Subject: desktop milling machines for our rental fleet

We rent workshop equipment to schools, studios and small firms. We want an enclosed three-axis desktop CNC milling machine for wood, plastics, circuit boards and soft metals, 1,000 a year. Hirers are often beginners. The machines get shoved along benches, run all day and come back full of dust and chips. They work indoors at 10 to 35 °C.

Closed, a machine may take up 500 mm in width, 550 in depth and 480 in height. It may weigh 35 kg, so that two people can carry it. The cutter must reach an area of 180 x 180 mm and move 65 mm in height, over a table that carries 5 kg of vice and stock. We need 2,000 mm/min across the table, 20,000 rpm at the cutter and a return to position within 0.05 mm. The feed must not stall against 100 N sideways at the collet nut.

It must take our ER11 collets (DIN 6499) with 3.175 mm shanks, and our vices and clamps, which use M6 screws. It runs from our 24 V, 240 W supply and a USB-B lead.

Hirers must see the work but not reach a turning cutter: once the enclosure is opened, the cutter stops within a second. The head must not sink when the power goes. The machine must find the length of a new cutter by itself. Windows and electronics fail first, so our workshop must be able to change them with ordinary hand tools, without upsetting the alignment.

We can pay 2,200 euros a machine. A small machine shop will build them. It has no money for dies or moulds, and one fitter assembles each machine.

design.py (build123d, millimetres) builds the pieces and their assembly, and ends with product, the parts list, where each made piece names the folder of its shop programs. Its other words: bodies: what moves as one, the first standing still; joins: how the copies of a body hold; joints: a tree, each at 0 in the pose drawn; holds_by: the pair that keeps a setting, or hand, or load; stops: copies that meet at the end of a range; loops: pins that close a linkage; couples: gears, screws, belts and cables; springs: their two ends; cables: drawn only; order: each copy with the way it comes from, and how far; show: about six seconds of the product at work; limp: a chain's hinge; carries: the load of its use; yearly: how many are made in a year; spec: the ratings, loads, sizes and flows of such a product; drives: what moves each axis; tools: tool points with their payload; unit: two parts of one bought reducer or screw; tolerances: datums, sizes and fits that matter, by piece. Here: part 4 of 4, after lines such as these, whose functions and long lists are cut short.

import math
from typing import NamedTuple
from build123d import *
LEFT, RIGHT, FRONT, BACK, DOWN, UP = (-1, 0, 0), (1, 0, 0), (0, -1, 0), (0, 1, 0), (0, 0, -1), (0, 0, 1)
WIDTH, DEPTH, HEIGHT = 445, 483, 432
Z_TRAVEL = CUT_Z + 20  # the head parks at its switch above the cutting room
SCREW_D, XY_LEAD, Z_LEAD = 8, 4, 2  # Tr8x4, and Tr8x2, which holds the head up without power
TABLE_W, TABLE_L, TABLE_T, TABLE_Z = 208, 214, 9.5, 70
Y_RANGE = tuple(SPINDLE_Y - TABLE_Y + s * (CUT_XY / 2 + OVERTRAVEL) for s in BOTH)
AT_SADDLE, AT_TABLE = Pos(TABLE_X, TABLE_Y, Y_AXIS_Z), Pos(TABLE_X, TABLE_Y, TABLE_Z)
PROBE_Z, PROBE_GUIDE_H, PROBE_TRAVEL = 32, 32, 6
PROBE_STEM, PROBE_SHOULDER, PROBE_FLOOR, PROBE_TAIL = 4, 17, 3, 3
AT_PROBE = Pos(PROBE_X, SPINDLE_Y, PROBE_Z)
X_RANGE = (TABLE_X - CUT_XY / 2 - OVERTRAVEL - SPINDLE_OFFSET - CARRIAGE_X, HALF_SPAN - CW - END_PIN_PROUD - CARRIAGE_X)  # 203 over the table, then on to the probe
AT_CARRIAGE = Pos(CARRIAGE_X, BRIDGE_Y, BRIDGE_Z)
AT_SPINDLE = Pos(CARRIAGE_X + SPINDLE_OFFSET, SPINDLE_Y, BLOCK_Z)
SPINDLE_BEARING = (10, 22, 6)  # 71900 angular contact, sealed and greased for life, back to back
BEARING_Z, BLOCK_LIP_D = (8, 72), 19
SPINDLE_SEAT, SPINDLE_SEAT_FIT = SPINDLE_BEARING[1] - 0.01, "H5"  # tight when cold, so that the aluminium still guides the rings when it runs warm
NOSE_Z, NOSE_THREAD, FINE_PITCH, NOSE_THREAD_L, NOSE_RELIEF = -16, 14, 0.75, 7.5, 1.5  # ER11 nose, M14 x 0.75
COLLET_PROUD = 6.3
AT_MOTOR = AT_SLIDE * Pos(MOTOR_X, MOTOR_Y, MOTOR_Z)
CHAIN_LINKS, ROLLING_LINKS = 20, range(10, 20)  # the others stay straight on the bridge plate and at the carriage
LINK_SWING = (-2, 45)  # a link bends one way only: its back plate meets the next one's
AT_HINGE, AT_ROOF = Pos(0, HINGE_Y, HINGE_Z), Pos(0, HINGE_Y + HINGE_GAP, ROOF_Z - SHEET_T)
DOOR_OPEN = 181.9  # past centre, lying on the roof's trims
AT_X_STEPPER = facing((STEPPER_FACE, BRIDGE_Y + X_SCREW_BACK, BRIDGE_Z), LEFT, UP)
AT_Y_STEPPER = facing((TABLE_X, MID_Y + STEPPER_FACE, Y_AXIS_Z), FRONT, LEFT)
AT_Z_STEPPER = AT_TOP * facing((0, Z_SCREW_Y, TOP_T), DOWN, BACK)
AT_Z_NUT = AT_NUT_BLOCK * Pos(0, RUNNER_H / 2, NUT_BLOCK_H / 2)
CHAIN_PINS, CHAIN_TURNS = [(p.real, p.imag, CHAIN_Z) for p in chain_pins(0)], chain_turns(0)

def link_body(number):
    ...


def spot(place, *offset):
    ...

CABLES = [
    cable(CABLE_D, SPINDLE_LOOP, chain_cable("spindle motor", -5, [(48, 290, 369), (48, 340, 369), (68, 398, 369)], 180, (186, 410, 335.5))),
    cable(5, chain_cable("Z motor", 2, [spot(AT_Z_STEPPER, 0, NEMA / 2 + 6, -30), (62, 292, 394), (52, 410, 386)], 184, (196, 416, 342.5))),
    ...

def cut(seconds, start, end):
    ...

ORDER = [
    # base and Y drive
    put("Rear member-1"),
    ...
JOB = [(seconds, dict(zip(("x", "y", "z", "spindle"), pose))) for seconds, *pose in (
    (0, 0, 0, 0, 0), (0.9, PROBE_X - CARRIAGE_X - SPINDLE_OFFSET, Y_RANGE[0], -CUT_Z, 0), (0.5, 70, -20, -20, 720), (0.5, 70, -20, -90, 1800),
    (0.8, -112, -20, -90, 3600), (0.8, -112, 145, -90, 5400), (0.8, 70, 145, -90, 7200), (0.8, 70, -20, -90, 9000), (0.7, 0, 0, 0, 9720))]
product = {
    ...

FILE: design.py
    "joints": [
        {"name": "y", "type": "slide", "on": "frame", "moves": "table", "at": list(AT_SADDLE.position), "axis": BACK, "range": Y_RANGE},
        {"name": "x", "type": "slide", "on": "frame", "moves": "carriage", "at": list(AT_CARRIAGE.position), "axis": RIGHT, "range": X_RANGE},
        {"name": "z", "type": "slide", "on": "carriage", "moves": "slide", "at": list(AT_Z_NUT.position), "axis": UP, "range": [-Z_TRAVEL, 0]},
        {"name": "spindle", "type": "hinge", "on": "slide", "moves": "spindle", "at": list(AT_SPINDLE.position), "axis": DOWN},
        {"name": "spindle rotor", "type": "hinge", "on": "slide", "moves": "spindle rotor", "at": list(AT_MOTOR.position), "axis": DOWN},
        {"name": "x screw", "type": "hinge", "on": "frame", "moves": "x screw", "at": list(AT_X_STEPPER.position), "axis": RIGHT},
        {"name": "y screw", "type": "hinge", "on": "frame", "moves": "y screw", "at": list(AT_Y_STEPPER.position), "axis": BACK},
        {"name": "z screw", "type": "hinge", "on": "carriage", "moves": "z screw", "at": list(AT_Z_STEPPER.position), "axis": UP},
        {"name": "probe", "type": "slide", "on": "frame", "moves": "probe", "at": list(AT_PROBE.position), "axis": UP, "range": [-PROBE_TRAVEL, 0]},
        {"name": "door", "type": "hinge", "on": "frame", "moves": "door", "at": list(AT_HINGE.position), "axis": LEFT, "range": [0, DOOR_OPEN],
         "holds_by": "hand"},  # its weight keeps it shut on the deck, and open on the roof
        *[{"name": link_body(k), "type": "hinge", "on": link_body(k - 1), "moves": link_body(k), "at": CHAIN_PINS[k - 1], "axis": DOWN,
           "range": [end - CHAIN_TURNS[k - 1] for end in LINK_SWING], "limp": True} for k in ROLLING_LINKS],
    ],
    "loops": [{"between": [link_body(ROLLING_LINKS[-1]), "carriage"], "at": CHAIN_PINS[ROLLING_LINKS[-1]], "axis": DOWN}],
    "stops": [
        {"joint": "y", "at": Y_RANGE[0], "between": ["Riser-1", "Deck-1"]},
        {"joint": "y", "at": Y_RANGE[1], "between": ["Riser-1", "Deck-1"]},
        {"joint": "x", "at": X_RANGE[0], "between": ["Carriage-1", "X stop pin-1"]},
        {"joint": "x", "at": X_RANGE[1], "between": ["X end pin-1", "Right upright-1"]},
        {"joint": "z", "at": -Z_TRAVEL, "between": ["Nut block-1", "Z stop pin-1"]},
        {"joint": "z", "at": 0, "between": ["Nut block-1", "Z stop pin-2"]},
        {"joint": "probe", "at": -PROBE_TRAVEL, "between": ["Probe pin-1", "Probe housing-1"]},
        {"joint": "probe", "at": 0, "between": ["Probe clip-1", "Probe housing-1"]},
        {"joint": "door", "at": 0, "between": ["Door-1", "Deck-1"]},
        {"joint": "door", "at": DOOR_OPEN, "between": ["Door-1", "Roof trim-1"]},
    ],
    "couples": [
        {"follows": "x screw", "drive": "x", "ratio": -360 / XY_LEAD, "between": ["Lead screw-1", "Drive nut-1"], "unit": True},
        {"follows": "y screw", "drive": "y", "ratio": -360 / XY_LEAD, "between": ["Lead screw-2", "Drive nut-2"], "unit": True},
        {"follows": "z screw", "drive": "z", "ratio": -360 / Z_LEAD, "between": ["Z lead screw-1", "Z drive nut-1"], "unit": True},
        {"follows": "spindle rotor", "drive": "spindle", "between": ["Motor pulley-1", "Spindle pulley-1"], "belt": "Belt-1"},
    ],
    "springs": [{"copy": "Probe spring-1", "from": ["frame", list(spot(AT_PROBE, 0, 0, PROBE_FLOOR))], "to": ["probe", list(spot(AT_PROBE, 0, 0, PROBE_SHOULDER))]}],
    # Thrust is 2 pi x torque x efficiency / lead: 0.22 N m at full speed (635 rpm) and 0.45 holding, at 0.45 on Tr8x4 and 0.3 on Tr8x2. 130 W at 24,000 rpm is 0.05 N m.
    # At half speed X and Y give 190 N; nut, wipers and acceleration take 25, which leaves 1.65 times the 100 N cut.
    "drives": [
        {"joint": "x", "by": ["Stepper motor-1", "Lead screw-1"], "rated": 150, "peak": 310, "speed": 2540 / 60},
        {"joint": "y", "by": ["Stepper motor-2", "Lead screw-2"], "rated": 150, "peak": 310, "speed": 2540 / 60},
        {"joint": "z", "by": ["Z stepper motor-1", "Z lead screw-1"], "rated": 200, "peak": 400, "speed": 1270 / 60},
        {"joint": "spindle", "by": ["Motor stator-1", "Motor rotor-1"], "rated": 0.05, "peak": 0.06, "speed": 24000 * 6},
    ],
    "tools": [  # the user fits cutter and wasteboard
        {"on": "Collet-1", "at": list(spot(AT_SPINDLE, 0, 0, NOSE_Z - COLLET_PROUD)), "payload_kg": 0.05},
        {"on": "Table-1", "at": list(spot(AT_TABLE, 0, 0, TABLE_T)), "payload_kg": 5},
    ],
    "carries": [{"on": ["Table-1"], "newtons": 50}],
    "tolerances": {"Spindle block": {"features": [{"at": [SPINDLE_SEAT / 2, 0, BEARING_Z[0] + SPINDLE_BEARING[2] / 2], "size": SPINDLE_SEAT_FIT}]}},
    # Rails: VIN 24 V 10 A from the outside 240 W supply ("supply" cable), fused by F1 to +24V. F2, 1.5 A, feeds the power button ("button" cable: contact and ring
    #   light), which makes +24V_ON for the 5 V 0.5 A converter, the switches, the light and relay K1. +24V_ON charges VM through 22 ohms, and K1 closes a
    #   quarter of a second or more later: VM, 24 V 9.5 A, feeds all drives. Releasing the button drops K1 and the logic, each of which stops the drives;
    #   the processor then starts afresh, locked until it is homed.
    # X, Y and Z steppers, 1.5 A a phase: a TMC2226 each on the controller, by the "X motor", "Y motor" and "Z motor" cables (4 x 0.34 mm2).
    # Spindle motor, 6.4 A, limited to 7.7 A: MC33035 and six MOSFETs on the spindle board, fed by "spindle power" (2 x 1 mm2) and set by "spindle control";
    #   the "spindle motor" cable carries three phases (1 mm2) and five Hall wires. An MC33039 closes the speed loop from the Hall sensors; a second under half
    #   the set speed switches the bridge off and aborts the job.
    # Home switches and probe switch, 24 V NPN: processor inputs behind diodes, by "X home", "Y home", "Z home" and "probe".
    # Door switch ("door"): its contact gives the spindle driver's enable and lifts its brake, which stops the cutter in about 0.3 s; the processor reads it for the feed hold.
    # Light strip, 4 W behind F2: "light", through an inline plug. Computer: "USB". There are no holding brakes, encoders or fans.
    "cables": CABLES,
    "order": ORDER,
    "show": [
        {"light": True, "seconds": 0.2},
        {"move": {"door": DOOR_OPEN}, "seconds": 0.9},
        {"move": {"door": 0}, "seconds": 0.9},
        *[move for (_, start), (seconds, end) in zip(JOB, JOB[1:]) for move in cut(seconds, start, end)],
    ],
    "spec": {
        "size": [WIDTH, DEPTH, HEIGHT], "grams": 27200, "volts": 24, "watts": 240,
        "mates": [["Table-1", "M6"]],
        "loads": [{"on": "Collet nut-1", "newtons": 100, "way": RIGHT, "at": list(spot(AT_SPINDLE, 0, 0, NOSE_Z - COLLET_PROUD))}],
    },
}
